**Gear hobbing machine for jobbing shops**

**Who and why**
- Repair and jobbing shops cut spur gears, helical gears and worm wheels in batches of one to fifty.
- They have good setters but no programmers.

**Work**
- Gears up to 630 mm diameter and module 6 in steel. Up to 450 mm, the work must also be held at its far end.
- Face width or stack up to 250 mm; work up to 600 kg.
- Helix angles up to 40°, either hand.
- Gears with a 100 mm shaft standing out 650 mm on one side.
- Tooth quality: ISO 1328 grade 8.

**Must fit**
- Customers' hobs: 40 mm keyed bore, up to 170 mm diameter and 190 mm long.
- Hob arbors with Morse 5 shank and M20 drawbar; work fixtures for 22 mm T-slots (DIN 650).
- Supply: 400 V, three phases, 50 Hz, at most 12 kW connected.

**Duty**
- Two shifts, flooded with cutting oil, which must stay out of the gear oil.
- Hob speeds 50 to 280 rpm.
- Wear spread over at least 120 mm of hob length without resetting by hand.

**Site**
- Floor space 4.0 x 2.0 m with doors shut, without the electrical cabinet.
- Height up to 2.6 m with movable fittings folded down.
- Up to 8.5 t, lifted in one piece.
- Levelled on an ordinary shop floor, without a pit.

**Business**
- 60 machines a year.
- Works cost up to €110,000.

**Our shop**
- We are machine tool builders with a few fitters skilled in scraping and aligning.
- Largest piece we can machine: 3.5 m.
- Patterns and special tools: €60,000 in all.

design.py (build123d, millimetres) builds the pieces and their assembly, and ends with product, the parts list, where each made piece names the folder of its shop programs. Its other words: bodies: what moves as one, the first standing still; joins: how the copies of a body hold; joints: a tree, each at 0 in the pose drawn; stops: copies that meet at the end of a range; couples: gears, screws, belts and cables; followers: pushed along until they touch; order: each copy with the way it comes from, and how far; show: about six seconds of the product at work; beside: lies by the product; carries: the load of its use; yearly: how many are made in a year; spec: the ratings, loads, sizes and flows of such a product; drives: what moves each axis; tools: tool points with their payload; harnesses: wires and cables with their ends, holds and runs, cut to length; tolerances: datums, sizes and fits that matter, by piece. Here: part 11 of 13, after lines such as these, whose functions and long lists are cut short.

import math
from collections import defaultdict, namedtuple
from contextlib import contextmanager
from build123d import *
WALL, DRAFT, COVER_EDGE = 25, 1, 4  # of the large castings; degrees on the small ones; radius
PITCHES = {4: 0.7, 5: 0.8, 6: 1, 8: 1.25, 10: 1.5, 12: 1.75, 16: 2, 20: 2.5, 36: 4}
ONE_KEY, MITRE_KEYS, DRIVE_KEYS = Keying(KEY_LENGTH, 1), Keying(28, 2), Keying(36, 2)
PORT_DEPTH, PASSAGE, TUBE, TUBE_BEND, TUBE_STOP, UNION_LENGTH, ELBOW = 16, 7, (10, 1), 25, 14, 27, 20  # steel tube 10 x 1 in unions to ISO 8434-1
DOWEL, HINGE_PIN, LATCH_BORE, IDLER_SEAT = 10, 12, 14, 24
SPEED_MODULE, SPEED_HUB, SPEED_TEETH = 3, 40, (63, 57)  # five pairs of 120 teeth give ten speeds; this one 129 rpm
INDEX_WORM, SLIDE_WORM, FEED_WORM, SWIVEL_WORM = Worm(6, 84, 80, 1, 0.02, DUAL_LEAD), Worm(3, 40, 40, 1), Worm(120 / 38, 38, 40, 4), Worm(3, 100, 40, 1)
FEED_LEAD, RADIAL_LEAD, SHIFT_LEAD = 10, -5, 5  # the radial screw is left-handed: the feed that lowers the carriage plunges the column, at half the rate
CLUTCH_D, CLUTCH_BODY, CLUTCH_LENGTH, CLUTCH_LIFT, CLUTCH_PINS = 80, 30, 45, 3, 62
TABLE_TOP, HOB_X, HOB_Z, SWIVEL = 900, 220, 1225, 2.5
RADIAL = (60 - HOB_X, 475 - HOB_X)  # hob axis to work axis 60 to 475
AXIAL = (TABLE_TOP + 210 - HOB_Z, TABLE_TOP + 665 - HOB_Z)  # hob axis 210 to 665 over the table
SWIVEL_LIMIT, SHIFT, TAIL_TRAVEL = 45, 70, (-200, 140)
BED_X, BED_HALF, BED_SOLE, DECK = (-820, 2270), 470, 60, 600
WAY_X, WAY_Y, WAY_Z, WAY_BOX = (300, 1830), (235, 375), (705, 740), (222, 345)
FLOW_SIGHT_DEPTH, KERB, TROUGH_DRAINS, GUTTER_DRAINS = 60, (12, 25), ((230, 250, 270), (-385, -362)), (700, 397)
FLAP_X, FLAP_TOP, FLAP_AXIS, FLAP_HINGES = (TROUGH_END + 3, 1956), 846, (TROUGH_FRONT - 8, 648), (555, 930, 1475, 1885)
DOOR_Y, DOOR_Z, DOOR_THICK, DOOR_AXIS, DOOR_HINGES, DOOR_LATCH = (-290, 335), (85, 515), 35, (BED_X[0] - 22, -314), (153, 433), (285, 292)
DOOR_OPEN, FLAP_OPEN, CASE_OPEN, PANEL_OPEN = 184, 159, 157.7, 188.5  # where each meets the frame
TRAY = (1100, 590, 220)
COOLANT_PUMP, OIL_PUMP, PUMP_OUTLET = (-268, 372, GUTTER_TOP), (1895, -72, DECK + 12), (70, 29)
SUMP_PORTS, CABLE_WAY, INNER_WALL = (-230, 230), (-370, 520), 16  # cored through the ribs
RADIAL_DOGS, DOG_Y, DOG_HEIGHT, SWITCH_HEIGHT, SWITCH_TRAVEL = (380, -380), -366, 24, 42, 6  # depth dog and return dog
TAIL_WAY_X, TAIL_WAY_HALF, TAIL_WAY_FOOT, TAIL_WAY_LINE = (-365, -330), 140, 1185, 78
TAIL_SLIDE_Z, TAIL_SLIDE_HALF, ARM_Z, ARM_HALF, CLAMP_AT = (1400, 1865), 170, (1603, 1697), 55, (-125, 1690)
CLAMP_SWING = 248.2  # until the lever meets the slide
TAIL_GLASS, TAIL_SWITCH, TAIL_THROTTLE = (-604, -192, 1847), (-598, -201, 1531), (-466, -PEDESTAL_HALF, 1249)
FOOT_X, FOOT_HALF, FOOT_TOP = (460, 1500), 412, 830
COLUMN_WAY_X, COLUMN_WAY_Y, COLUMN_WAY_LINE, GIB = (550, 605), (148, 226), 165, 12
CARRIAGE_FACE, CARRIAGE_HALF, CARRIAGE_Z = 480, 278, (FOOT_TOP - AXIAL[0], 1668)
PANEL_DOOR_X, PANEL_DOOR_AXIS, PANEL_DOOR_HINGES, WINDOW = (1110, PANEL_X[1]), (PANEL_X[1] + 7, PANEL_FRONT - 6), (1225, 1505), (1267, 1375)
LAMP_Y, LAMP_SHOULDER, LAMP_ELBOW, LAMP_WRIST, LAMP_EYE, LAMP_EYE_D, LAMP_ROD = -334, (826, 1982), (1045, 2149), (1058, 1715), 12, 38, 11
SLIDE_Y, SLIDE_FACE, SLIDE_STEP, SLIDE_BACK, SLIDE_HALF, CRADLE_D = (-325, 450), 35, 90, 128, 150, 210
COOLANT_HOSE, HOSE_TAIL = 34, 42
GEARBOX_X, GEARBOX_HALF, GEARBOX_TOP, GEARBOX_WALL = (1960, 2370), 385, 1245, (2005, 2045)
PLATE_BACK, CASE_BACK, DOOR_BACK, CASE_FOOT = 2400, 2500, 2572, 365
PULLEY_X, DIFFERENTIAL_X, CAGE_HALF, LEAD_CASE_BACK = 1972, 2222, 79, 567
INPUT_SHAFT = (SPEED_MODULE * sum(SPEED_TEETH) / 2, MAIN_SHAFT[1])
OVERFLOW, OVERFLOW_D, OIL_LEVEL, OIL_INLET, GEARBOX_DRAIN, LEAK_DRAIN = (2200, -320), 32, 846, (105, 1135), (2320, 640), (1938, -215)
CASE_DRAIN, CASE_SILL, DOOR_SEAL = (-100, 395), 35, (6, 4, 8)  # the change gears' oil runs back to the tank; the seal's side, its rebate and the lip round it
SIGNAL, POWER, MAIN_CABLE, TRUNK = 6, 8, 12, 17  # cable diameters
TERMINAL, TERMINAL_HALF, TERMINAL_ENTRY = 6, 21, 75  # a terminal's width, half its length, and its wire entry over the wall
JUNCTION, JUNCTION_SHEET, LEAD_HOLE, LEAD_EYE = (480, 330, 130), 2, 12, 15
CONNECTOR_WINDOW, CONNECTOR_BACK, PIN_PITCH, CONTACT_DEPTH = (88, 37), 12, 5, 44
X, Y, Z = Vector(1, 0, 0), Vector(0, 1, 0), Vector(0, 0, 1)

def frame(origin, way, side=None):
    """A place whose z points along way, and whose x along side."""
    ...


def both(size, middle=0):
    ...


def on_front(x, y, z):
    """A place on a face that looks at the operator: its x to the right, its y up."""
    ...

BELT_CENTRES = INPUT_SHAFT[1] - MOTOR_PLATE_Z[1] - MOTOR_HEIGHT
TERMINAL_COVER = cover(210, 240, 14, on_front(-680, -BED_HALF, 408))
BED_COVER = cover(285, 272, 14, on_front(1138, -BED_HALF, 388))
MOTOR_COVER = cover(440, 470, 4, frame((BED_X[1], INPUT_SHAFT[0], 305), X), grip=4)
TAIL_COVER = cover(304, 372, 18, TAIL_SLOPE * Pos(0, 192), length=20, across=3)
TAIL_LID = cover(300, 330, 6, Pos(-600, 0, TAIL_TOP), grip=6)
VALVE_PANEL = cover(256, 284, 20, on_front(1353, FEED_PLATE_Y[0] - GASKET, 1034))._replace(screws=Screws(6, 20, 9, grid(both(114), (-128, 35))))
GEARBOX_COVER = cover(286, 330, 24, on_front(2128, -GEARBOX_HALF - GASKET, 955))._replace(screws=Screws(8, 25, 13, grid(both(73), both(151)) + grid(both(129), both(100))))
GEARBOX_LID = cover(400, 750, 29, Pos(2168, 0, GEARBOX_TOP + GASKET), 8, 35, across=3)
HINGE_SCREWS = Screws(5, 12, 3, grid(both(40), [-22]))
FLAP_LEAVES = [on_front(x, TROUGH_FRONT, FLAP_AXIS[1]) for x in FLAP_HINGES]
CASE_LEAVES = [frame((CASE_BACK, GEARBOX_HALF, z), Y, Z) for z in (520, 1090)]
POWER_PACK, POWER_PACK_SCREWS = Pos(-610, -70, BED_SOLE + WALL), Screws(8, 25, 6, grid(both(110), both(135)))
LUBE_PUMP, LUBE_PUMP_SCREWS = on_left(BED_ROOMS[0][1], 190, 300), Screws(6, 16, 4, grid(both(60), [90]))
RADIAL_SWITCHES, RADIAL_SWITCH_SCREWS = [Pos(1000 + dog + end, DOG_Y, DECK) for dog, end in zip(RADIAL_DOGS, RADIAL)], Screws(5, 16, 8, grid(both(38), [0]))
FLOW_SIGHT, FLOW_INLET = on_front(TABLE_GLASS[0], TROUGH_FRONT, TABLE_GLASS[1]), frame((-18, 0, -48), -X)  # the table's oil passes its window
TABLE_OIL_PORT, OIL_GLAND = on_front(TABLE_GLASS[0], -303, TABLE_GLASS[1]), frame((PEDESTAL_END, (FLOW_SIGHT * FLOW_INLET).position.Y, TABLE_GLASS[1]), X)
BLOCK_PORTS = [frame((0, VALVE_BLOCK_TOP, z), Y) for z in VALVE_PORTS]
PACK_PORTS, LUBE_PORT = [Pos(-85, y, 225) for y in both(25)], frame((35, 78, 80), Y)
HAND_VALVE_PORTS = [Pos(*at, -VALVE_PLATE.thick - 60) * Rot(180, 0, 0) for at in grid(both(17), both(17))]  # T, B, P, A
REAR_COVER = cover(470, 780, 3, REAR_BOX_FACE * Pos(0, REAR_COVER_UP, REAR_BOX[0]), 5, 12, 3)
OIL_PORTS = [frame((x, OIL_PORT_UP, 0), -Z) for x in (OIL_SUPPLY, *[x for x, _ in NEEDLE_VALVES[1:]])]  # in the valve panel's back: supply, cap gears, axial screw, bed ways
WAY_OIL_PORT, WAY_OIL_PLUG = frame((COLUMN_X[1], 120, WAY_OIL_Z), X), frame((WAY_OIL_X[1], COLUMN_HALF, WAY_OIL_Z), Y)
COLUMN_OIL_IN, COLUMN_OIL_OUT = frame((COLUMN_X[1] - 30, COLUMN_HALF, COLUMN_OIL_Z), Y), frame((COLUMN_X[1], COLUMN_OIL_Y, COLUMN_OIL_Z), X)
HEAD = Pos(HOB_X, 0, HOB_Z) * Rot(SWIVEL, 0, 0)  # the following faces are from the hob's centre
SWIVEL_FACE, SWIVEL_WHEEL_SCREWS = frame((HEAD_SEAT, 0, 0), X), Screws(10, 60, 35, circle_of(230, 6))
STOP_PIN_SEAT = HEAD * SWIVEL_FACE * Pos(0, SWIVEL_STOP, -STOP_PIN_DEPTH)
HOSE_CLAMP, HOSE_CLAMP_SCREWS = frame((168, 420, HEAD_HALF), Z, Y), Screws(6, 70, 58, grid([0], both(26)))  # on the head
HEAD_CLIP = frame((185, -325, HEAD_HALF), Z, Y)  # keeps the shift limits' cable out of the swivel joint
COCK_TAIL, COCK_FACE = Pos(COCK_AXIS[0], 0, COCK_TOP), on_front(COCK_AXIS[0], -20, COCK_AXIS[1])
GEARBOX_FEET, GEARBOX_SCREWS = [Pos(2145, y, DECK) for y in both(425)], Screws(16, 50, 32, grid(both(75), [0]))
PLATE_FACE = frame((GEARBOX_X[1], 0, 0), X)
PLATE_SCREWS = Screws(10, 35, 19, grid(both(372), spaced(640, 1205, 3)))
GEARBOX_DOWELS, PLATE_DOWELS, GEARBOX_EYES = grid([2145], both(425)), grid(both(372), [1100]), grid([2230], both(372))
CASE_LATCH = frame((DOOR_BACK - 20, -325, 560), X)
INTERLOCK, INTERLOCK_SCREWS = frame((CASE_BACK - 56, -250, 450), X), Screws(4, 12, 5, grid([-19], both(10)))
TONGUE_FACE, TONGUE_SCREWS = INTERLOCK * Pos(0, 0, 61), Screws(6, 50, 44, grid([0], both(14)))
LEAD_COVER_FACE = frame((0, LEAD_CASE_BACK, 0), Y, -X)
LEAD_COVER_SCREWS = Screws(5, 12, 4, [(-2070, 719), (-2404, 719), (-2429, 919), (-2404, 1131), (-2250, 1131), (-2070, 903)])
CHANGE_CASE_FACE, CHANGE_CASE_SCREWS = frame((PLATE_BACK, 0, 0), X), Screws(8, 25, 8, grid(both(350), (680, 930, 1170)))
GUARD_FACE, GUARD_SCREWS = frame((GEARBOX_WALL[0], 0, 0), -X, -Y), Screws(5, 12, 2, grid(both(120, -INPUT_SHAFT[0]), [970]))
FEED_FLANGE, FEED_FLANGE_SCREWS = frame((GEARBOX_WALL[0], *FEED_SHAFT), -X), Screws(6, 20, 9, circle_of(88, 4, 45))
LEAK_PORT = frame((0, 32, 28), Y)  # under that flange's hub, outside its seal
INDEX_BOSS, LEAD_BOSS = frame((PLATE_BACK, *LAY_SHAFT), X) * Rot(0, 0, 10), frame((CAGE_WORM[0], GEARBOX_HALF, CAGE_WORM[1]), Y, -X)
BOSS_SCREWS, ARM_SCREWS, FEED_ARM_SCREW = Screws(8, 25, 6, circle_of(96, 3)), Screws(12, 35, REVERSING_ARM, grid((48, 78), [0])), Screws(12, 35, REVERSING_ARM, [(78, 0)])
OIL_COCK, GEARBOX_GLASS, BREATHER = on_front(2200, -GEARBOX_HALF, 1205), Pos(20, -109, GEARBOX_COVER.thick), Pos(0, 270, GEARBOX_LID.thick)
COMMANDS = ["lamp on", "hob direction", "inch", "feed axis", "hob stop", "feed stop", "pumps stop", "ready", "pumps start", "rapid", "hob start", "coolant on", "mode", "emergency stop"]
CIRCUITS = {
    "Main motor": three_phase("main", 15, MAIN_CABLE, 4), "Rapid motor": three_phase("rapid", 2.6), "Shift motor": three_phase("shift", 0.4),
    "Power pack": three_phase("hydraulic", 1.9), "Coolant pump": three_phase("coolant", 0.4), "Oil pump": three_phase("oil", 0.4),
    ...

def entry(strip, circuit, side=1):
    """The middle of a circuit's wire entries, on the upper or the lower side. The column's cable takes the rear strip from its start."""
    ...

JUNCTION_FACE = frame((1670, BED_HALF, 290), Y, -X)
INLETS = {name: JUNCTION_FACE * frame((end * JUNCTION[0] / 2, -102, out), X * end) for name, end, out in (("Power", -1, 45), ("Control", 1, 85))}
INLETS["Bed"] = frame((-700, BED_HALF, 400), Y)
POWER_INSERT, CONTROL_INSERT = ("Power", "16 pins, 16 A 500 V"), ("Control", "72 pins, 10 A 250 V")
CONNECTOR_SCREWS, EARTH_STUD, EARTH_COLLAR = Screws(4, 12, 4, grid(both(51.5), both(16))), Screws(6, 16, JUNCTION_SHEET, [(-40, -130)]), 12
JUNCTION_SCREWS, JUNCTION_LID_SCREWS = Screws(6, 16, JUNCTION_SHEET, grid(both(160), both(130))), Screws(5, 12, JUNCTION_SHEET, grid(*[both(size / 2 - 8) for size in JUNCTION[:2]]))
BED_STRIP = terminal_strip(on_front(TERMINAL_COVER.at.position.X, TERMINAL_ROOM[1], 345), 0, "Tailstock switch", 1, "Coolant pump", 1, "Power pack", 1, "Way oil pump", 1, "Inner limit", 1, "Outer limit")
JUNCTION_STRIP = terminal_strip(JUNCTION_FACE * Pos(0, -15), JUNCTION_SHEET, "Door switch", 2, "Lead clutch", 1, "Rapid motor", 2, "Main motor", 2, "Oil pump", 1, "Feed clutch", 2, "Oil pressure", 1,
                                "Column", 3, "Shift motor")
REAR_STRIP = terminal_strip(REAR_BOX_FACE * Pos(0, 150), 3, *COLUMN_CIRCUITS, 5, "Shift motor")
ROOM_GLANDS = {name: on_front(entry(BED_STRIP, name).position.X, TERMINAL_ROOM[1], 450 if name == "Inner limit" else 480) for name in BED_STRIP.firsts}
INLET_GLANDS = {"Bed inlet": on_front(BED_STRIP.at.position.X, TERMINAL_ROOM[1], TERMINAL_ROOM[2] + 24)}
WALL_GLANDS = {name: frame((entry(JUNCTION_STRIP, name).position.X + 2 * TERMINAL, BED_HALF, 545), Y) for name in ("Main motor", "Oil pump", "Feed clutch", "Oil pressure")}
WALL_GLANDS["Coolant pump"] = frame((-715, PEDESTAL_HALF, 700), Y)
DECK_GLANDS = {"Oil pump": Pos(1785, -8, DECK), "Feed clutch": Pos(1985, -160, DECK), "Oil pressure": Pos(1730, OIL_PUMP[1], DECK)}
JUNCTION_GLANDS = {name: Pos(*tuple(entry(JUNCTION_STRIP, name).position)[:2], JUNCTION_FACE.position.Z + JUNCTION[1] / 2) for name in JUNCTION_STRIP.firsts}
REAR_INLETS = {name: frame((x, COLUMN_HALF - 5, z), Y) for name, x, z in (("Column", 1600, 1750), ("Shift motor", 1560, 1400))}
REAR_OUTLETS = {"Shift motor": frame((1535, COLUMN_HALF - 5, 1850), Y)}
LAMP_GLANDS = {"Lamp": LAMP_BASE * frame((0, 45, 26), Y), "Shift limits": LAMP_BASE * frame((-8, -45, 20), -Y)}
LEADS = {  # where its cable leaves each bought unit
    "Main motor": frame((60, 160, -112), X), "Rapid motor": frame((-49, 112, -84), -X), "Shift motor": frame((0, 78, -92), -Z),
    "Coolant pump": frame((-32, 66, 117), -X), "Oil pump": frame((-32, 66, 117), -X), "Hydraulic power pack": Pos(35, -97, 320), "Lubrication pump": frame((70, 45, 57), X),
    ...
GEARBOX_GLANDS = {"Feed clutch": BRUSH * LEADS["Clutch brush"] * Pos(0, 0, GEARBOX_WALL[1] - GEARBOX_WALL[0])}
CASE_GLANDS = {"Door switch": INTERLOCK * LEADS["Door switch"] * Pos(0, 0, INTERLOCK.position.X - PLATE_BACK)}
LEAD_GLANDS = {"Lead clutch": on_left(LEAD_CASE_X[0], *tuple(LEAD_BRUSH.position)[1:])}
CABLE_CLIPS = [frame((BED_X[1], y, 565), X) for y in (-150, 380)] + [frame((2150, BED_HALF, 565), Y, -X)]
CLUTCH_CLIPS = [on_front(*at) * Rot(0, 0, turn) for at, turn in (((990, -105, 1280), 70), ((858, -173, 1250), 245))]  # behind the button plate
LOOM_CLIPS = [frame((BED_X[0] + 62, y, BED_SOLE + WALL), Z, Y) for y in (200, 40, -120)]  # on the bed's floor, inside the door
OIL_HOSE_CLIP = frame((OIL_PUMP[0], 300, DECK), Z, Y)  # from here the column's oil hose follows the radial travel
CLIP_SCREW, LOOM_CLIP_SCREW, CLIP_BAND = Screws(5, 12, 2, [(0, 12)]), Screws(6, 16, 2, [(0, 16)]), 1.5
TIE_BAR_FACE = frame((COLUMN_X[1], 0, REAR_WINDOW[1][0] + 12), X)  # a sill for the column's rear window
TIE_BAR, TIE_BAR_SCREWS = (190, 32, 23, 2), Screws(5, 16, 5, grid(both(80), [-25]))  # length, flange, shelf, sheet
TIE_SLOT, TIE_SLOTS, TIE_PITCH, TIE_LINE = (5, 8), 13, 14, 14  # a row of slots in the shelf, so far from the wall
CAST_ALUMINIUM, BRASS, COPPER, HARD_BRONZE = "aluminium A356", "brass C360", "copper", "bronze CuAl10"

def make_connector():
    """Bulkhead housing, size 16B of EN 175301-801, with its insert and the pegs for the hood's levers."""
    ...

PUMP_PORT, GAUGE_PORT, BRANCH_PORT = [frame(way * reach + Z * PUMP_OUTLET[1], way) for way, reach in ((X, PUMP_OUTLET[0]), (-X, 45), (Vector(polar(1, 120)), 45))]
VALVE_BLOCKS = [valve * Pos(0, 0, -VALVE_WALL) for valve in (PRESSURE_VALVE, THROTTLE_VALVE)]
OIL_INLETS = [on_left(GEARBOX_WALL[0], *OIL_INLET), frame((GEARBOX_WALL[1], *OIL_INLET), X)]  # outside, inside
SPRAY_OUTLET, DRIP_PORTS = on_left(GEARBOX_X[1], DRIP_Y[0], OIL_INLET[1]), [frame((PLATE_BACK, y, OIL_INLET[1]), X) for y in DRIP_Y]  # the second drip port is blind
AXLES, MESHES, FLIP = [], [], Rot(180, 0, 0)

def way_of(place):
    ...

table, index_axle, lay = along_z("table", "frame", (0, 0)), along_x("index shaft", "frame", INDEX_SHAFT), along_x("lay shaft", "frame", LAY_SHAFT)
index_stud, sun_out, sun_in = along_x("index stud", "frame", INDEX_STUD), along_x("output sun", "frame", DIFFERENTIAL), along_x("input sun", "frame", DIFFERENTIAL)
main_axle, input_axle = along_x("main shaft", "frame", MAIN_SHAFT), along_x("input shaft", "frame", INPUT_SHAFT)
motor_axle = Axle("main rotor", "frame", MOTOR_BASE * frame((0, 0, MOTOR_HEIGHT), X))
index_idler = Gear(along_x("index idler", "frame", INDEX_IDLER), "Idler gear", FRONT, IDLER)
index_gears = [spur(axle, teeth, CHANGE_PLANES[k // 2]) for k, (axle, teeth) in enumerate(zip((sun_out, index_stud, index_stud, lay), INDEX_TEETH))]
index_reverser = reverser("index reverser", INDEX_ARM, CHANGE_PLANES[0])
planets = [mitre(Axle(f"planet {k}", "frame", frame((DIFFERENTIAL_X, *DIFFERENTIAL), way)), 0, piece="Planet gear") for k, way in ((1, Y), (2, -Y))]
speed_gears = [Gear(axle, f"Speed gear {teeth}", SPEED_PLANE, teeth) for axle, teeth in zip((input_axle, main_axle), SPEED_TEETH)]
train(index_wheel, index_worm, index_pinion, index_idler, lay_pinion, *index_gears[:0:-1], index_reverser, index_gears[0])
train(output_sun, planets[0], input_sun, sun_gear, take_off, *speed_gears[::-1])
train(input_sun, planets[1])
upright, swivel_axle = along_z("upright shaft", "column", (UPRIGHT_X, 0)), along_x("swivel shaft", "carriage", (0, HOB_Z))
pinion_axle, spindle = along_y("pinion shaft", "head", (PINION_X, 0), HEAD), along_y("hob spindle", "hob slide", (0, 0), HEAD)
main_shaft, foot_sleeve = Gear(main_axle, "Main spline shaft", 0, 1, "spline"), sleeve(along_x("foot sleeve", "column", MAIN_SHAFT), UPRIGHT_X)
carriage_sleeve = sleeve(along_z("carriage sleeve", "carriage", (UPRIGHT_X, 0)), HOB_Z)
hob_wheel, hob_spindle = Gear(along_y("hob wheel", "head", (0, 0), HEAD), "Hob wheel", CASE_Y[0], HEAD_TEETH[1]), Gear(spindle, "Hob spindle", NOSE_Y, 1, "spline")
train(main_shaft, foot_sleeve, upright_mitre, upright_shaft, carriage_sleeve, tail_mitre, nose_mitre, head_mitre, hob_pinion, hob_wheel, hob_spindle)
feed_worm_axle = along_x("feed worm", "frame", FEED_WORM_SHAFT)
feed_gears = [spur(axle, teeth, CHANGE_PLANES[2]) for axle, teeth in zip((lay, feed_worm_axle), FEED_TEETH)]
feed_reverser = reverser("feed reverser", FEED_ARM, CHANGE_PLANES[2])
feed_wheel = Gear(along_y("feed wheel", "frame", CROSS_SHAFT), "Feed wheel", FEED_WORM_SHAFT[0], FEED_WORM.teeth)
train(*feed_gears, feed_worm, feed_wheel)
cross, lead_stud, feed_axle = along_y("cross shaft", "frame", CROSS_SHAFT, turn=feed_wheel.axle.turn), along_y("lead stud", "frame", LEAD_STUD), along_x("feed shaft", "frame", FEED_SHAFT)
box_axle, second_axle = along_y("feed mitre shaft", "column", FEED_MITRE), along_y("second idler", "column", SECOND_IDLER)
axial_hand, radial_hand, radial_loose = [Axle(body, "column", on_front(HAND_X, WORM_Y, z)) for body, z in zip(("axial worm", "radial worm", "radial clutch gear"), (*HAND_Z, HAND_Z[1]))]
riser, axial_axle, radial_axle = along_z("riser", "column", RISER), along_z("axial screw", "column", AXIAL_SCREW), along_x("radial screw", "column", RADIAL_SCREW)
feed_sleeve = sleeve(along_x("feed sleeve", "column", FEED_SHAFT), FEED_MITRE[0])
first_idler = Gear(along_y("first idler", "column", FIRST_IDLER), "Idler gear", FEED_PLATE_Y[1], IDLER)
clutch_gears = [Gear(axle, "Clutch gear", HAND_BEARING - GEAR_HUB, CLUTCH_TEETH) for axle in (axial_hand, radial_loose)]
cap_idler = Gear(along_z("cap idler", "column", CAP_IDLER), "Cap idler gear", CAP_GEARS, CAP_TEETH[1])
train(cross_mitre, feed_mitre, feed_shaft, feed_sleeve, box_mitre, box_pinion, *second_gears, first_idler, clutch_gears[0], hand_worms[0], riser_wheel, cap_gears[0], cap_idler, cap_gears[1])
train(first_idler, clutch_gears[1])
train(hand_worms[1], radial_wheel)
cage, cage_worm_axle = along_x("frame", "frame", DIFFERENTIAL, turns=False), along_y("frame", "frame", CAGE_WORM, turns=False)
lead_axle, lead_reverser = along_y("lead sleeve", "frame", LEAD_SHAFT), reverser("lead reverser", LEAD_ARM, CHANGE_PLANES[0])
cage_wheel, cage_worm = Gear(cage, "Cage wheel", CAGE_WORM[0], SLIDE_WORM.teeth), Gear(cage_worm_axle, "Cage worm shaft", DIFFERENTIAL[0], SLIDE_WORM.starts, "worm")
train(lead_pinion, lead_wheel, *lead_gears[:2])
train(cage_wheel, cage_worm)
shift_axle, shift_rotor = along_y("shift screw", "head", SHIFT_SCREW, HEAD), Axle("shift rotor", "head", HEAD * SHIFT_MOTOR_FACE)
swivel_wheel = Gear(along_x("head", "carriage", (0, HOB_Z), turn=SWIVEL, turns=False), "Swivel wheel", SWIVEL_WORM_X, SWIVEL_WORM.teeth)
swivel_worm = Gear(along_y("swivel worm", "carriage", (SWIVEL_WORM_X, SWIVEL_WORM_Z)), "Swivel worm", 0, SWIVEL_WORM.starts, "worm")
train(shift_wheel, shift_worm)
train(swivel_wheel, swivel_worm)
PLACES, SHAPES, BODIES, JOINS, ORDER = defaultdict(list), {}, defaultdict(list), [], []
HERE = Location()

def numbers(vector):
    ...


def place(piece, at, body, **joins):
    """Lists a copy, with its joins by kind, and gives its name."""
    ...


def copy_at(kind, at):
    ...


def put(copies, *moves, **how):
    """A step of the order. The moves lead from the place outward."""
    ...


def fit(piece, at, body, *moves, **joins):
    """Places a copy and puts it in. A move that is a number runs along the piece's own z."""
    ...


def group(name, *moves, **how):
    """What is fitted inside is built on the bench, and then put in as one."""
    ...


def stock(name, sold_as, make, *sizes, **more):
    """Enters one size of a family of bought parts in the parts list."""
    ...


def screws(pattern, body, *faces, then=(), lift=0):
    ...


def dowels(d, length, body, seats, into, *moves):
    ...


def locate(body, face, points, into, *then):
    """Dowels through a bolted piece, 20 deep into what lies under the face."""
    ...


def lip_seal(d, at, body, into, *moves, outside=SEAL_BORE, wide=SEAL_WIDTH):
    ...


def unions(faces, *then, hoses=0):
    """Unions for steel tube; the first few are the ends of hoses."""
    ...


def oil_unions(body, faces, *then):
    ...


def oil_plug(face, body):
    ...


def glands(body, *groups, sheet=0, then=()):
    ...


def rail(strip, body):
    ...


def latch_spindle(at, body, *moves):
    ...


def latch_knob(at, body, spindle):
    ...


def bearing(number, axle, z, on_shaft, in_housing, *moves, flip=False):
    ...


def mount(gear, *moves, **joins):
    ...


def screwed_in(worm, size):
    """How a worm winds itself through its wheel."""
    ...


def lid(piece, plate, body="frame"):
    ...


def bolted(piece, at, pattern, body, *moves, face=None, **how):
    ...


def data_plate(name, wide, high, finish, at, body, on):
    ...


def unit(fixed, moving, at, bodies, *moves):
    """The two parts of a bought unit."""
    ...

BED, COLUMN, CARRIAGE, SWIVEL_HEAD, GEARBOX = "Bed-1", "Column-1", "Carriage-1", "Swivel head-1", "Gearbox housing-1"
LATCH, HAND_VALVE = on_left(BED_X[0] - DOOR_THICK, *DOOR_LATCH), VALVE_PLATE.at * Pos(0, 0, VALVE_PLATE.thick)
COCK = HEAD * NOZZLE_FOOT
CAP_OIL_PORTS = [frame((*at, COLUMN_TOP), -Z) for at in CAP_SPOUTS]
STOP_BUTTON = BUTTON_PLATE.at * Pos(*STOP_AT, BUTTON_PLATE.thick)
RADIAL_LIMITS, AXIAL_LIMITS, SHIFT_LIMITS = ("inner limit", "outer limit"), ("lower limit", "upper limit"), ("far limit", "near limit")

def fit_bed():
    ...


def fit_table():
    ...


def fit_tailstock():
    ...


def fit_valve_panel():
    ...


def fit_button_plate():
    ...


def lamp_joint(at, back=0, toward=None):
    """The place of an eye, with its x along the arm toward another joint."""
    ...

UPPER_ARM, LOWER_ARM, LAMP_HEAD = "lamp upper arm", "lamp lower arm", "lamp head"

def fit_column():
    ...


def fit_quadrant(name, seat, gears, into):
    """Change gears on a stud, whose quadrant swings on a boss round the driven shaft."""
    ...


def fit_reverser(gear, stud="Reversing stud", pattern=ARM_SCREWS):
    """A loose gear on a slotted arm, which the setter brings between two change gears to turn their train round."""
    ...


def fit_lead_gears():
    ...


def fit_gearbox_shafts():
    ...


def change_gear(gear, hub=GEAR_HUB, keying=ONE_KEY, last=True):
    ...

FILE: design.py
def fit_gearbox():
    glands("frame", DECK_GLANDS, then=[Z * 300])
    oil_unions("frame", [Pos(*LEAK_DRAIN, DECK)], Z * 300)
    with group("gearbox", X * 2030):
        fit("Gearbox housing", HERE, "frame")
        glands("frame", GEARBOX_GLANDS, then=[X * -50])
        fit_gearbox_shafts()
        fit("Overflow pipe", Pos(*OVERFLOW, DECK + 1), "frame", 30, X * 220, press=GEARBOX)
        fit("Spray pipe", HERE, "frame", X * 340, crimp=unions(OIL_INLETS[1:], X * 340)[0])
        oil_plug(frame((GEARBOX_DRAIN[0], GEARBOX_HALF, GEARBOX_DRAIN[1]), Y), "frame")
        elbow = fit("Tube elbow", OIL_INLETS[0], "frame", 70)
        with group("bearing plate", X * 190):
            plate = fit("Bearing plate", HERE, "frame")
            unions([SPRAY_OUTLET])
            drip_ends = oil_unions("frame", DRIP_PORTS)
        screws(PLATE_SCREWS, "frame", PLATE_FACE)
        locate("frame", PLATE_FACE, PLATE_DOWELS, GEARBOX)
        with group("cage worm", Y * 850, **screwed_in(cage_worm, SLIDE_WORM)):
            mount(cage_worm)
            bearing("6207", cage_worm_axle, GEARBOX_HALF - WALL - 5, cage_worm.copy, GEARBOX, Y * 150)
        for axle in (input_axle, main_axle, sun_out, feed_worm_axle):
            lip_seal(35, axle.place * Pos(0, 0, PLATE_BACK) * FLIP, "frame", plate, -160)
        for gear in speed_gears:
            change_gear(gear, SPEED_HUB, DRIVE_KEYS)
        change_gear(index_gears[0])
        fit_reverser(index_reverser)
        fit_quadrant("index quadrant", INDEX_BOSS, index_gears[1:3], plate)
        change_gear(index_gears[3], last=False)
        for piece, under in (("Lid gasket", GEARBOX_LID), ("Cover gasket", GEARBOX_COVER)):
            fit(piece, under.at, "frame", 80)
        lid("Gearbox lid", GEARBOX_LID)
        fit("Breather", GEARBOX_LID.at * BREATHER, "frame", 20)
        front = lid("Gearbox cover", GEARBOX_COVER)
        data_plate("Speed chart", 150, 125, "#3c4258 paint", GEARBOX_COVER.at * Pos(27, 40, GEARBOX_COVER.thick), "frame", front)
        fit("Small sight glass", GEARBOX_COVER.at * GEARBOX_GLASS, "frame", 60)
        fit("Oil cock", OIL_COCK, "frame", 90)
    for foot in GEARBOX_FEET:
        screws(GEARBOX_SCREWS, "frame", foot, then=[Y * foot.position.Y], lift=19)
    for foot, at in zip(GEARBOX_FEET, GEARBOX_DOWELS):
        dowels(DOWEL, 50, "frame", [Pos(*at, DECK - 20)], BED, Z * 75, Y * foot.position.Y)
    fit_lead_gears()
    fit("Gearbox oil pipe", HERE, "frame", Z * 16, X * -32, Z * 700, crimp=elbow)
    put([place("V-belt", frame((PULLEY_X, INPUT_SHAFT[0], INPUT_SHAFT[1] - BELT_CENTRES), X, Z), "frame")], in_place="wound")
    bolted("Belt guard", HERE, GUARD_SCREWS, "frame", Y * 4, X * -80, Z * 600, face=GUARD_FACE, then=[X * -120, Z * 400])
    with group("change gear case", X * 320):
        case = fit("Change gear case", HERE, "frame")
        fit("Overflow pipe", frame((PLATE_BACK + WALL - 1, *CASE_DRAIN), -X), "frame", 30, press=case)
        fit("Door seal", HERE, "frame", X * 20, glue=case)
    screws(CHANGE_CASE_SCREWS, "frame", CHANGE_CASE_FACE, then=[X * 150])
    fit("Drip pipe", HERE, "frame", X * 160, crimp=drip_ends[0])
    fit_reverser(feed_reverser, "Feed reversing stud", FEED_ARM_SCREW)
    for gear in feed_gears:
        change_gear(gear)
    unit("Door switch", "Door switch tongue", INTERLOCK, ("frame", "change gear door"), X * 120)
    screws(INTERLOCK_SCREWS, "frame", INTERLOCK, lift=35)
    spindle = latch_spindle(CASE_LATCH, "case latch", Y * 25, X * 120)
    fit("Change gear door", HERE, "change gear door", X * 100)
    screws(TONGUE_SCREWS, "change gear door", TONGUE_FACE, lift=30)
    latch_knob(CASE_LATCH, "case latch", spindle)
    for leaf in CASE_LEAVES:
        put([place("Hinge fixed leaf", leaf, "frame"), place("Hinge moving leaf", leaf * Rot(0, 0, 180), "change gear door")], Y * 60)
        screws(HINGE_SCREWS, "frame", leaf, lift=200)
        screws(HINGE_SCREWS, "change gear door", leaf * Rot(0, 0, 180), lift=200)


def fit_flap():
    with group("way flap", Y * -180):
        flap = fit("Way flap", HERE, "way flap")
        for leaf in FLAP_LEAVES:
            put([place("Hinge fixed leaf", leaf, "frame"), place("Flap hinge knuckle", leaf, "way flap", weld=flap)], Y * -30)
    screws(HINGE_SCREWS, "frame", *FLAP_LEAVES)


def fit_electrics():
    """Rails, glands and clips. The cables are laid after the rear rail, and then the covers go on."""
    bolted("Junction box", JUNCTION_FACE, JUNCTION_SCREWS, "frame", 160, lift=140)
    fit("Earth stud", JUNCTION_FACE * Pos(*EARTH_STUD.points[0], JUNCTION_SHEET), "frame", 160)
    for face, (kind, pins) in zip(INLETS.values(), (POWER_INSERT, CONTROL_INSERT, POWER_INSERT)):
        sold_as = f"heavy-duty connector 16B, bulkhead housing with insert and coding pins, {pins}"
        bolted(stock(f"{kind} connector", sold_as, make_connector, material=CAST_ALUMINIUM, finish="grey paint", grams=260), face, CONNECTOR_SCREWS, "frame", 40, lift=30)
    glands("frame", INLET_GLANDS, then=[Z * 130, Y * -160])
    glands("frame", ROOM_GLANDS, WALL_GLANDS, CASE_GLANDS, LEAD_GLANDS)
    glands("frame", JUNCTION_GLANDS, sheet=JUNCTION_SHEET)
    glands("column", REAR_INLETS, REAR_OUTLETS, sheet=3)
    glands("column", LAMP_GLANDS)
    for at in CABLE_CLIPS:
        bolted("Cable clip", at, CLIP_SCREW, "frame", 30)
    for at in CLUTCH_CLIPS:
        bolted("Cable clip", at, CLIP_SCREW, "column", 180, lift=170)
    bolted("Cable tie bar", TIE_BAR_FACE * Pos(0, 0, TIE_BAR_SCREWS.grip - TIE_BAR[3]), TIE_BAR_SCREWS, "column", 180, face=TIE_BAR_FACE, lift=160)
    for strip, body in ((BED_STRIP, "frame"), (JUNCTION_STRIP, "frame"), (REAR_STRIP, "column")):
        rail(strip, body)
    fit_button_plate()
    fit_valve_panel()
    bolted("Lead gear cover", LEAD_COVER_FACE, LEAD_COVER_SCREWS, "frame", 280)
    bolted("Junction box lid", JUNCTION_FACE * Pos(0, 0, JUNCTION[2]), JUNCTION_LID_SCREWS, "frame", 60)
    for piece, plate in (("Terminal cover", TERMINAL_COVER), ("Bed cover", BED_COVER), ("Motor cover", MOTOR_COVER), ("Tailstock lid", TAIL_LID), ("Tailstock cover", TAIL_COVER)):
        lid(piece, plate)
    fit("Oil nipple", TAIL_COVER.at * Pos(20 - TAIL_COVER.wide / 2, 0, TAIL_COVER.thick), "frame", 20)
    lid("Rear cover", REAR_COVER, "column")


fit_bed()
fit_table()
fit_column()
fit_tailstock()
fit_gearbox()
fit_flap()
fit_electrics()
fit("Chip tray", Pos(BED_X[0] - 5 + TRAY[0] / 2, BED_HALF + 12 + TRAY[1] / 2), "frame", Y * 100)


# ---------------------------------------------------------------- Joints, stops and couples
JOINTS, STOPS, COUPLES, FOLLOWERS = [], [], [], []


def joint(name, kind, on, at, span=None, moves=None, ends=(), **more):
    """A joint along or about the z of a place. Its ends are the pairs of copies that meet at the ends of its span."""
    JOINTS.append({"name": name, "type": kind, "on": on, "moves": moves or name, "at": numbers(at.position), "axis": numbers(way_of(at)), **({"range": list(span)} if span else {}), **more})
    STOPS.extend({"joint": name, "at": end, "between": list(pair)} for end, pair in zip(span or (), ends) if pair)


def switch_plunger(name, on, at, switch, cam):
    """A dog presses it in along the z of its place; its own spring brings it back."""
    (own,) = BODIES[name]
    joint(name, "slide", on, at, (0, SWITCH_TRAVEL), ends=[None, (own, switch)])
    FOLLOWERS.append({"joint": name, "between": [own, cam], "toward": -1})


def geared_from(body, before=None):
    """Couples all that meshes with a turning body to it, and so on down the train."""
    for known, new, ratio in MESHES:
        for driver, follower, rate in ((known, new, ratio), (new, known, 1 / ratio)):
            if driver.axle.body == body and follower.axle.body not in (before, *[couple["follows"] for couple in COUPLES]):
                drive = next(j["name"] for j in JOINTS if j["moves"] == body)
                COUPLES.append({"follows": follower.axle.body, "drive": drive, "ratio": rate, "between": [follower.copy, driver.copy]})
                geared_from(follower.axle.body, body)

def lead_screw(slide, name, lead, nut_moves=True):
    """The screw turns as its slide travels. The slide carries the nut, or else the screw."""
    ratio = 360 / (-lead if nut_moves else lead)
    COUPLES.append({"follows": f"{slide} screw", "drive": slide, "ratio": ratio, "between": [f"{name} screw-1", f"{name} nut-1"], **({"left": True} if lead < 0 else {})})
    geared_from(f"{slide} screw")


joint("radial", "slide", "frame", frame((sum(FOOT_X) / 2, 0, WAY_Z[1]), X), RADIAL, "column", [(COLUMN, BED), (COLUMN, "Radial nut-1")])
joint("axial", "slide", "column", Pos(COLUMN_WAY_X[0], 0, HOB_Z), AXIAL, "carriage", [(CARRIAGE, COLUMN), (CARRIAGE, "Carriage stop-1")])
joint("swivel", "hinge", "carriage", HEAD * SWIVEL_FACE, both(SWIVEL_LIMIT, -SWIVEL), "head", [(copy_at("Dowel", STOP_PIN_SEAT), CARRIAGE)] * 2, holds_by=["Swivel bolt-2", CARRIAGE], after={"axial": 300})
joint("shift", "slide", "head", HEAD * frame((SLIDE_STEP, 0, 0), Y), both(SHIFT), "hob slide", [("Shift nut-1", SWIVEL_HEAD), ("Shift counter nut-1", SWIVEL_HEAD)])
joint("tailstock", "slide", "frame", Pos(TAIL_WAY_X[1], 0, ARM_Z[0]), TAIL_TRAVEL, ends=[("Piston-1", "Cylinder barrel-1"), ("Piston-1", "Cylinder gland-1")])
joint("clamp lever", "screw", "tailstock", on_front(CLAMP_AT[0], 0, CLAMP_AT[1]), (0, CLAMP_SWING), pitch=PITCHES[16], ends=[None, ("Ball knob-1", "Tailstock slide-1")])
joint("steady bush", "slide", "tailstock", frame((0, 0, ARM_Z[0]), -Z), (0, 155), comes_out=True, holds_by=["Steady bush-1", "Tailstock slide-1"],
      after={"tailstock": TAIL_TRAVEL[1], "clamp lever": 90})
joint("timber", "slide", "column", frame((CARRIAGE_FACE + 40, 0, FOOT_TOP), Y), (0, 850), loose=True)
for axle in AXLES:
    joint(axle.body, "hinge", axle.on, frame(axle.middle, axle.way))

joint("bed door", "hinge", "frame", Pos(*DOOR_AXIS, DOOR_HINGES[0]), (0, DOOR_OPEN), ends=[("Bed door-1", BED)] * 2, after={"door latch": 90})
joint("door latch", "hinge", "bed door", LATCH)
joint("change gear door", "hinge", "frame", Pos(CASE_LEAVES[0].position + Y * 8), (0, CASE_OPEN), ends=[("Change gear door-1", "Change gear case-1"), ("Change gear door-1", "Lead gear case-1")], after={"case latch": 90})
joint("case latch", "hinge", "change gear door", CASE_LATCH)
joint("way flap", "hinge", "frame", frame((FLAP_HINGES[0], *FLAP_AXIS), X), (0, FLAP_OPEN), ends=[("Way flap-1", BED)] * 2, holds_by="hand")
joint("panel door", "hinge", "column", Pos(*PANEL_DOOR_AXIS, PANEL_DOOR_HINGES[0]), (0, PANEL_OPEN), ends=[("Panel door-1", "Panel box-1")] * 2, lifts_off=True)
joint("valve knob", "hinge", "frame", HAND_VALVE, both(45))
joint("tailstock switch", "hinge", "frame", on_front(*TAIL_SWITCH), both(60))
joint("coolant cock", "hinge", "head", COCK * COCK_FACE)
joint("stop button", "slide", "column", STOP_BUTTON * FLIP, (0, 5), ends=[None, ("Emergency stop head-1", "Emergency stop body-1")])
joint("lamp shoulder", "hinge", "column", lamp_joint(LAMP_SHOULDER), (-2.3, 107.7), UPPER_ARM, holds_by=["Spring washer M6-3", "Lamp eye-1"])
joint("lamp elbow", "hinge", UPPER_ARM, lamp_joint(LAMP_ELBOW), (-19.4, 90.6), LOWER_ARM, holds_by=["Spring washer M6-1", "Lamp eye-2"])
joint("lamp wrist", "hinge", LOWER_ARM, lamp_joint(LAMP_WRIST), (-86.3, 23.7), LAMP_HEAD, holds_by=["Spring washer M6-2", "Lamp eye-3"])
for k in (0, 1):
    switch_plunger(RADIAL_LIMITS[k], "frame", RADIAL_SWITCHES[k] * Pos(0, 0, SWITCH_HEIGHT) * FLIP, f"Radial switch-{k + 1}", f"Radial dog-{k + 1}")
    switch_plunger(AXIAL_LIMITS[k], "column", PLACES["Axial switch plunger"][k] * FLIP, "Limit switch box-1", f"Axial dog-{k + 1}")
    switch_plunger(SHIFT_LIMITS[k], "head", PLACES["Shift switch plunger"][k] * FLIP, "Shift limit switch-1", "Hob slide-1")
for name, gear, k in (("radial clutch", clutch_gears[1], 2), ("feed clutch", feed_wheel, 3)):
    joint(name, "slide", gear.axle.body, PLACES["Clutch armature"][k - 1] * FLIP, (0, CLUTCH_LIFT), f"{gear.axle.body} armature",
          [(f"Clutch armature-{k}", gear.copy), (f"Clutch armature-{k}", f"Clutch body-{k}")])

geared_from("table")
COUPLES.append({"follows": motor_axle.body, "drive": input_axle.body, "between": ["Motor pulley-1", "Input pulley-1"], "belt": "V-belt-1"})
geared_from("head")
lead_screw("axial", "Axial", FEED_LEAD)
lead_screw("radial", "Radial", RADIAL_LEAD, nut_moves=False)
lead_screw("shift", "Shift", SHIFT_LEAD)

# ---------------------------------------------------------------- Drives and ratings
MAIN_DRIVE, RAPID_DRIVE = ["Main motor-1", "Main motor shaft-1"], ["Rapid motor-1", "Rapid motor shaft-1"]
DRIVES = [
    {"joint": "table", "by": MAIN_DRIVE, "rated": 3000, "peak": 6000, "speed": 38, "brake": True},
    {"joint": "axial", "by": RAPID_DRIVE, "rated": 19000, "peak": 19000, "speed": 7.1, "brake": True},
    {"joint": "radial", "by": RAPID_DRIVE, "with": "axial", "rated": 27000, "peak": 27000, "speed": 3.5, "brake": True},
    {"joint": "shift", "by": ["Shift motor-1", "Shift motor shaft-1"], "rated": 4800, "peak": 9000, "speed": 2.8, "brake": True},
    {"joint": "tailstock", "by": ["Cylinder barrel-1", "Piston rod-1"], "rated": 3700, "peak": 3700, "speed": 75, "brake": True},
]

HARNESSES, LAID_AFTER = [], f"Terminal strip {REAR_STRIP.count}-1"
UPPER, LOWER = 1, -1  # the sides of a terminal strip
PHASE_COLOURS = {"U": "brown", "V": "black", "W": "grey", "PE": "green-yellow"}
FREE_LENGTHS = {  # from each end or hold to the next
    "Main motor": [280, 124, 170], "Rapid motor": [800, 170], "Lead clutch": [100, 700, 170], "Oil pump": [165, 550, 125, 170], "Oil pressure": [100, 620, 125, 170],
    "Feed clutch": [47, 422, 925, 125, 170], "Door switch": [51, 270, 550, 230, 345, 170], "Column": [400, 1545, 166], "Shift supply": [215, 1135, 170],
    "Power inlet": [46, 70, 90, 125, 450, 145], "Control inlet": [80, 110, 235, 260, 395, 420], "Tailstock switch": [1430, 150], "Coolant pump": [565, 625, 150],
    "Power pack": [250, 150], "Way oil pump": [625, 150], "Bed inlet": [445, 165, 165, 305, 130, 120, 110, 115, 125, 135],
    "Panel": [165, 565, 230, 195, 180, 195, 180, 130, 110, 130, 165, 120, 95, 120, 185, 230], "Programme board": [385, 165], "Axial limits": [870, 165],
    "Lamp": [280, 180, 245, 330, 1230, 165], "Shift limits": [650, 1360, 1240, 165], "Axial clutch": [330, 600, 165], "Radial clutch": [440, 785, 165],
    "Shift motor": [1630, 390], "Coolant hose": [455, 2165, 710], "Pressure hose": [765], "Return hose": [690], "Lowering hose": [1265], "Lifting hose": [1450], "Table oil": [830, 390],
    "Table bearing oil": [59], "Leak oil": [360], "Cap gear oil": [1275], "Axial screw oil": [1275], "Bed way oil": [1170], "Near tailstock way oil": [570],
    "Far tailstock way oil": [615], "Inner limit": [2130, 120], "Outer limit": [1800, 150], "Column oil": [335, 1000], "Valve panel oil": [760],
}


def wire_end(copy, by, at, **more):
    return {"on": copy, "by": by, "at": numbers(at.position), "out": numbers(way_of(at)), **more}


def lead_of(piece, k=1):
    return wire_end(f"{piece}-{k}", "lead", PLACES[piece][k - 1] * LEADS[piece])


def terminals(strip, circuit, side):
    return wire_end(f"Terminal strip {strip.count}-1", "ferrule", entry(strip, circuit, side), row=numbers(strip.at.x_axis.direction), pitch=TERMINAL)


def insert(name, count):
    back = INLETS[name] * Pos(0, 0, -CONNECTOR_BACK) * FLIP
    pins = {str(k + 1): numbers((back * Pos(PIN_PITCH * (k % 12 - 5.5), PIN_PITCH * (k // 12 - 2.5))).position) for k in range(count)}
    return wire_end(copy_at(("Power connector", "Control connector"), INLETS[name]), "ferrule", back, pins=pins)


def gland_hold(seat):
    return {"by": copy_at("Cable gland", seat), "at": numbers((seat * Pos(0, 0, 7)).position), "along": numbers(way_of(seat))}


def clip_hold(seat, kind="Cable clip", up=SIGNAL / 2 + CLIP_BAND):
    return {"by": copy_at(kind, seat), "at": numbers((seat * Pos(0, 0, up)).position), "along": numbers(seat.x_axis.direction)}


def sill_tie(slot, d):
    """On the tie bar in the column's rear window, between two of its slots."""
    return {"tie": "Cable tie bar-1", "at": numbers((TIE_BAR_FACE * Pos(TIE_PITCH * (slot + 0.5), d / 2, TIE_LINE + TIE_BAR_SCREWS.grip - TIE_BAR[3])).position), "along": numbers(X)}


def arm_tie(piece, along, side):
    arm = PLACES[piece][0]
    return {"tie": f"{piece}-1", "at": numbers(arm.position + way_of(arm) * along + side * (LAMP_ROD + SIGNAL) / 2), "along": numbers(way_of(arm))}


def harness(name, ends, *runs, cover=None, **contents):
    """A run lists ends by name, holds, and the points past which the fitter leads it. The cover goes on the first run."""
    holds, laid, lengths = {}, [], iter(FREE_LENGTHS.get(name, ()))
    for run in runs:
        laid.append([])
        for item in run:
            if isinstance(item, tuple):
                laid[-1].append(list(item))
                continue
            stop = item if isinstance(item, str) else next((known for known, hold in holds.items() if hold is item), f"h{len(holds) + 1}")
            if stop not in ends:
                holds[stop] = item
            laid[-1] += [stop] if item is run[-1] else [stop, next(lengths, 0)]
    if cover:
        laid[0] = {"via": laid[0], "cover": cover}
    HARNESSES.append({"name": name, "after": LAID_AFTER, "ends": ends, "holds": holds, "runs": laid, **contents})


def colour_of(net, otherwise="black"):
    return PHASE_COLOURS.get(net.split()[-1], otherwise)


def cable(circuit, start, *way, name=None, kind="oil-resistant cable"):
    d, section, cores = CIRCUITS[circuit]
    listed = [[net, str(pin), str(pin), colour_of(net), amps] for pin, (net, amps) in enumerate(cores, 1)]
    harness(name or circuit, {"a": start, "b": way[-1]}, ["a", *way[:-1], "b"], cables=[{"kind": f"{len(cores)}x{section} {kind}", "d": d, "from": "a", "to": "b", "cores": listed}])


def to_junction(circuit, *way, **how):
    cable(circuit, *way, gland_hold(JUNCTION_GLANDS[circuit]), terminals(JUNCTION_STRIP, circuit, UPPER), **how)


def to_bed_strip(circuit, *way):
    cable(circuit, *way, *[gland_hold(seat) for name, seat in ROOM_GLANDS.items() if name == circuit], terminals(BED_STRIP, circuit, UPPER))


def to_rear_strip(circuit, slot, *way, **how):
    cable(circuit, *way, sill_tie(slot, CIRCUITS[circuit].d), terminals(REAR_STRIP, circuit, LOWER), **how)


def inlet_wires(circuits, section=None):
    """From a connector's pins to the lower side of the terminals. The rail joins the earth terminals."""
    cores = [(circuit, pin, *core) for circuit in circuits for pin, core in enumerate(CIRCUITS[circuit].cores, 1) if core[0] != "PE"]
    return [[net, f"inlet.{k}", f"{circuit}.{pin}", f"{section or CIRCUITS[circuit].section} mm2 {colour_of(net, 'blue')}", amps] for k, (circuit, pin, net, amps) in enumerate(cores, 1)]


def inlet_loom(name, strip, circuits, way, wires, **more_ends):
    ends = {"inlet": insert(name, sum(start.startswith("inlet") for _, start, *_ in wires)), **{circuit: terminals(strip, circuit, LOWER) for circuit in circuits}, **more_ends}
    harness(f"{name} inlet", ends, ["inlet", *way], *[[way[-1], end] for end in list(ends)[1:]], cover="ties", wires=wires)


def breakout(at, along):
    return {"at": list(at), "along": numbers(along)}


def panel_loom():
    """Single wires to the buttons. The supply is looped from block to block; the pilot lamp has the return."""
    blocks = {net: wire_end(f"Contact block-{k}", "ferrule", at * Pos(0, 0, -CONTACT_DEPTH) * FLIP, row=numbers(Z), pitch=28) for k, (net, at) in enumerate(zip(COMMANDS, PLACES["Contact block"]), 1)}
    fed = ["strip"] + [net for net in COMMANDS if net != "ready"]
    wires = [["+24V", f"{before}.1", f"{net}.1", "0.75 mm2 red", 0.2 * (len(fed) - k)] for k, (before, net) in enumerate(zip(fed, fed[1:]))]
    wires += [[net, f"strip.{pin}", f"{net}.2", "0.75 mm2 blue", 0.2] for pin, net in enumerate(COMMANDS, 2)] + [["0V", f"strip.{len(COMMANDS) + 2}", "ready.1", "0.75 mm2 white", 0.2]]
    fork = breakout((1010, -195, 1385), -Y)
    harness("Panel", {"strip": terminals(REAR_STRIP, "Panel", LOWER), **blocks}, ["strip", sill_tie(-6, 11.2), (1100, -110, 1385), fork], *[[fork, net] for net in blocks], cover="ties", wires=wires)


# To the junction box behind the bed
to_junction("Main motor", lead_of("Main motor"), gland_hold(WALL_GLANDS["Main motor"]))
to_junction("Rapid motor", lead_of("Rapid motor"), (1880, 590, 950))
to_junction("Lead clutch", lead_of("Stud brush", 3), gland_hold(LEAD_GLANDS["Lead clutch"]), (1890, 510, 930))
to_junction("Oil pump", lead_of("Oil pump"), gland_hold(DECK_GLANDS["Oil pump"]), (1770, 100, 520), gland_hold(WALL_GLANDS["Oil pump"]))
to_junction("Oil pressure", lead_of("Pressure switch"), gland_hold(DECK_GLANDS["Oil pressure"]), (1745, 50, 520), gland_hold(WALL_GLANDS["Oil pressure"]))
to_junction("Feed clutch", lead_of("Clutch brush"), gland_hold(GEARBOX_GLANDS["Feed clutch"]), (1975, -135, 850), gland_hold(DECK_GLANDS["Feed clutch"]), (1900, -165, 530), (1760, -120, 490),
            (1740, 200, 500), gland_hold(WALL_GLANDS["Feed clutch"]))
to_junction("Door switch", lead_of("Door switch"), gland_hold(CASE_GLANDS["Door switch"]), *map(clip_hold, CABLE_CLIPS[:2]), (2272, 472, 565), clip_hold(CABLE_CLIPS[2]))
to_junction("Column", terminals(REAR_STRIP, "Column", UPPER), gland_hold(REAR_INLETS["Column"]), (1600, 600, 1500), (1595, 660, 1000), kind="flexible PUR cable")
to_junction("Shift motor", terminals(REAR_STRIP, "Shift motor", LOWER), gland_hold(REAR_INLETS["Shift motor"]), (1520, 520, 1200), (1480, 610, 800), name="Shift supply", kind="flexible PUR cable")
POWER_CIRCUITS, CONTROL_CIRCUITS = ["Rapid motor", "Main motor", "Oil pump", "Shift motor"], ["Column", "Oil pressure", "Feed clutch", "Lead clutch", "Door switch"]
EARTH = wire_end("Earth stud-1", "ring M6", PLACES["Earth stud"][0] * frame((0, 0, EARTH_COLLAR), -X), row=numbers(Y))
inlet_loom("Power", JUNCTION_STRIP, POWER_CIRCUITS, [breakout((1850, 520, 195), -X)],
           inlet_wires(POWER_CIRCUITS) + [["PE", start, "earth.1", "4 mm2 green-yellow"] for start in ("inlet.13", "Main motor.4")], earth=EARTH)
inlet_loom("Control", JUNCTION_STRIP, CONTROL_CIRCUITS, [breakout((1520, 565, 185), X)], inlet_wires(CONTROL_CIRCUITS))

# To the terminal room behind the bed's left cover
to_bed_strip("Tailstock switch", lead_of("Tailstock switch"), (-660, -90, 1380), (-680, 95, 1050), (-680, 95, 850), (-715, -60, 590))
to_bed_strip("Coolant pump", lead_of("Coolant pump"), (-620, 390, 720), gland_hold(WALL_GLANDS["Coolant pump"]), (-705, 40, 590))
to_bed_strip("Power pack", lead_of("Hydraulic power pack"))
to_bed_strip("Way oil pump", lead_of("Lubrication pump"), (-480, 40, 470), (-560, -150, 545))
for limit, k, y in zip(("Inner limit", "Outer limit"), (1, 2), both(8, CABLE_WAY[0])):
    to_bed_strip(limit, lead_of("Radial switch", k), *[(x, y, CABLE_WAY[1] - 20) for x in (800, 195, -205, -410)], (-510, y + 70, 410), (-590, y + 130, 420))  # coolant drips off at this sag
BED_CIRCUITS = list(BED_STRIP.firsts)
inlet_loom("Bed", BED_STRIP, BED_CIRCUITS, [*[clip_hold(at, "Loom clip", MAIN_CABLE / 2 + CLIP_BAND) for at in LOOM_CLIPS], gland_hold(INLET_GLANDS["Bed inlet"])],
           inlet_wires(BED_CIRCUITS, 0.75) + [["PE", "inlet.16", "Power pack.4", "1.5 mm2 green-yellow"]])

# To the rear box on the column
panel_loom()
to_rear_strip("Programme board", -3, lead_of("Programme board"), (1307, -230, 1335))
to_rear_strip("Axial limits", -1, lead_of("Limit switch box"), (780, -200, 1415), (920, -200, 1418), (1100, -60, 1410))
to_rear_strip("Lamp", 1, lead_of("Lamp socket"), (1030, -314, 1682), (1040, -300, 1750), arm_tie("Lamp lower arm", 140, Y), arm_tie("Lamp lower arm", 310, Y), (1030, -290, 2150),
              arm_tie("Lamp upper arm", 150, Y), (850, -305, 2090), gland_hold(LAMP_GLANDS["Lamp"]), (830, -260, 1990), (900, -215, 1930), (1120, -60, 1860), (1200, 20, 1780), (1300, 20, 1450), kind="flexible cord")
to_rear_strip("Shift limits", 2, lead_of("Shift limit switch"), (335, 30, 1620), (335, -130, 1580), clip_hold(HEAD * HEAD_CLIP), (450, -420, 1340), (550, -410, 1215), (680, -395, 1140), (782, -385, 1220), (830, -375, 1540),
              gland_hold(LAMP_GLANDS["Shift limits"]), (820, -255, 1978), (900, -215, 1900), (1120, -50, 1830), (1180, 35, 1780), (1280, 35, 1450), kind="yellow flexible PUR cable")
to_rear_strip("Axial clutch", 3, lead_of("Stud brush"), (905, -218, 1078), (925, -215, 1124), clip_hold(CLUTCH_CLIPS[0]), (1100, -60, 1345))
to_rear_strip("Radial clutch", 4, lead_of("Stud brush", 2), (775, -205, 956), (775, -205, 1068), (785, -205, 1120), clip_hold(CLUTCH_CLIPS[1]), (917, -200, 1310), (1100, -80, 1325))
cable("Shift motor", lead_of("Shift motor"), (850, 680, 1050), (1250, 560, 1250), (1500, 420, 1750), gland_hold(REAR_OUTLETS["Shift motor"]), terminals(REAR_STRIP, "Shift motor", UPPER), kind="flexible PUR cable")

# Hoses and oil tubes
Hose = namedtuple("Hose", "kind d fitting")
FLOOD_HOSE, OIL_TUBE = Hose("black NBR coolant hose, bore 25", COOLANT_HOSE, HOSE_TAIL), Hose("PA12 oil hose 6x4", 6, 14)
HYDRAULIC_HOSE = Hose("black hydraulic hose DN6 1SC, 225 bar", 12, UNION_LENGTH)
TO_TANK, TO_LOWER, FROM_PUMP, TO_LIFT = [HAND_VALVE * face for face in HAND_VALVE_PORTS]
OIL_IN, TO_CAP_GEARS, TO_AXIAL_SCREW, TO_BED_WAYS = [VALVE_PANEL.at * face for face in OIL_PORTS]
SIGHT_IN, SIGHT_OUT = [wire_end("Flow sight glass-1", "fitting", FLOW_SIGHT * at) for at in (FLOW_INLET, Pos(0, 0, -FLOW_SIGHT_DEPTH) * FLIP)]


def hose(name, size, start, *way, **more):
    """An end that is a port takes the fitting which stands in it."""
    ends = [end if isinstance(end, dict) else wire_end(copy_at(("Hose", "Pipe union"), end), "fitting", end * Pos(0, 0, size.fitting)) for end in (start, way[-1])]
    harness(name, dict(zip("ab", ends)), ["a", *way[:-1], "b"], cables=[{"kind": size.kind, "d": size.d, "from": "a", "to": "b"}], **more)


BED_CLAMP, HEAD_CLAMP = [clip_hold(at, "Hose clamp", HOSE_CLAMP_SCREWS.grip / 2) for at in PLACES["Hose clamp"]]
hose("Coolant hose", FLOOD_HOSE, Pos(COOLANT_PUMP) * PUMP_PORT, BED_CLAMP, (560, 900, 760), (480, 1130, 1150), (400, 800, 1480), HEAD_CLAMP, (420, 200, 1540), (380, 30, 1650), COCK * COCK_TAIL)
hose("Pressure hose", HYDRAULIC_HOSE, POWER_PACK * PACK_PORTS[0], (-560, -70, 580), (-525, -215, 715), FROM_PUMP)
hose("Return hose", HYDRAULIC_HOSE, POWER_PACK * PACK_PORTS[1], (-610, -40, 580), (-570, -180, 710), TO_TANK)
hose("Lowering hose", HYDRAULIC_HOSE, TO_LOWER, (-610, -150, 745), (-680, 40, 790), (-685, 62, 950), (-630, 110, 1150), (-715, 70, 1260), VALVE_BLOCKS[0] * BLOCK_PORTS[0])
hose("Lifting hose", HYDRAULIC_HOSE, TO_LIFT, (-560, -170, 765), (-645, 45, 790), (-660, 65, 950), (-690, 0, 1250), (-620, -110, 1400), (-510, -120, 1415), VALVE_BLOCKS[1] * BLOCK_PORTS[1])
hose("Table oil", OIL_TUBE, LUBE_PUMP * LUBE_PORT, (-500, 60, 590), (-480, -300, 780), gland_hold(OIL_GLAND), SIGHT_IN)
hose("Table bearing oil", OIL_TUBE, SIGHT_OUT, TABLE_OIL_PORT)
hose("Leak oil", OIL_TUBE, FEED_FLANGE * LEAK_PORT, Pos(*LEAK_DRAIN, DECK))
hose("Column oil", HYDRAULIC_HOSE, Pos(OIL_PUMP) * BRANCH_PORT, clip_hold(OIL_HOSE_CLIP, "Loom clip", MAIN_CABLE / 2 + CLIP_BAND), (1850, 435, 760), (1650, 450, 1050), COLUMN_OIL_IN)
hose("Valve panel oil", OIL_TUBE, COLUMN_OIL_OUT, (1570, -110, 1250), (1550, -125, 1390), (1460, -128, 1405), (1400, -170, 1250), OIL_IN)
hose("Cap gear oil", OIL_TUBE, TO_CAP_GEARS, (1330, -130, 1190), (1230, 90, 1400), (1150, 70, 1850), CAP_OIL_PORTS[0])
hose("Axial screw oil", OIL_TUBE, TO_AXIAL_SCREW, (1280, -130, 1190), (1190, 130, 1400), CAP_OIL_PORTS[1])
hose("Bed way oil", OIL_TUBE, TO_BED_WAYS, (1427, -100, 1190), (1420, 70, 1350), (1490, 76, 1412), (1550, 130, 1340), (1570, 120, 960), WAY_OIL_PORT)
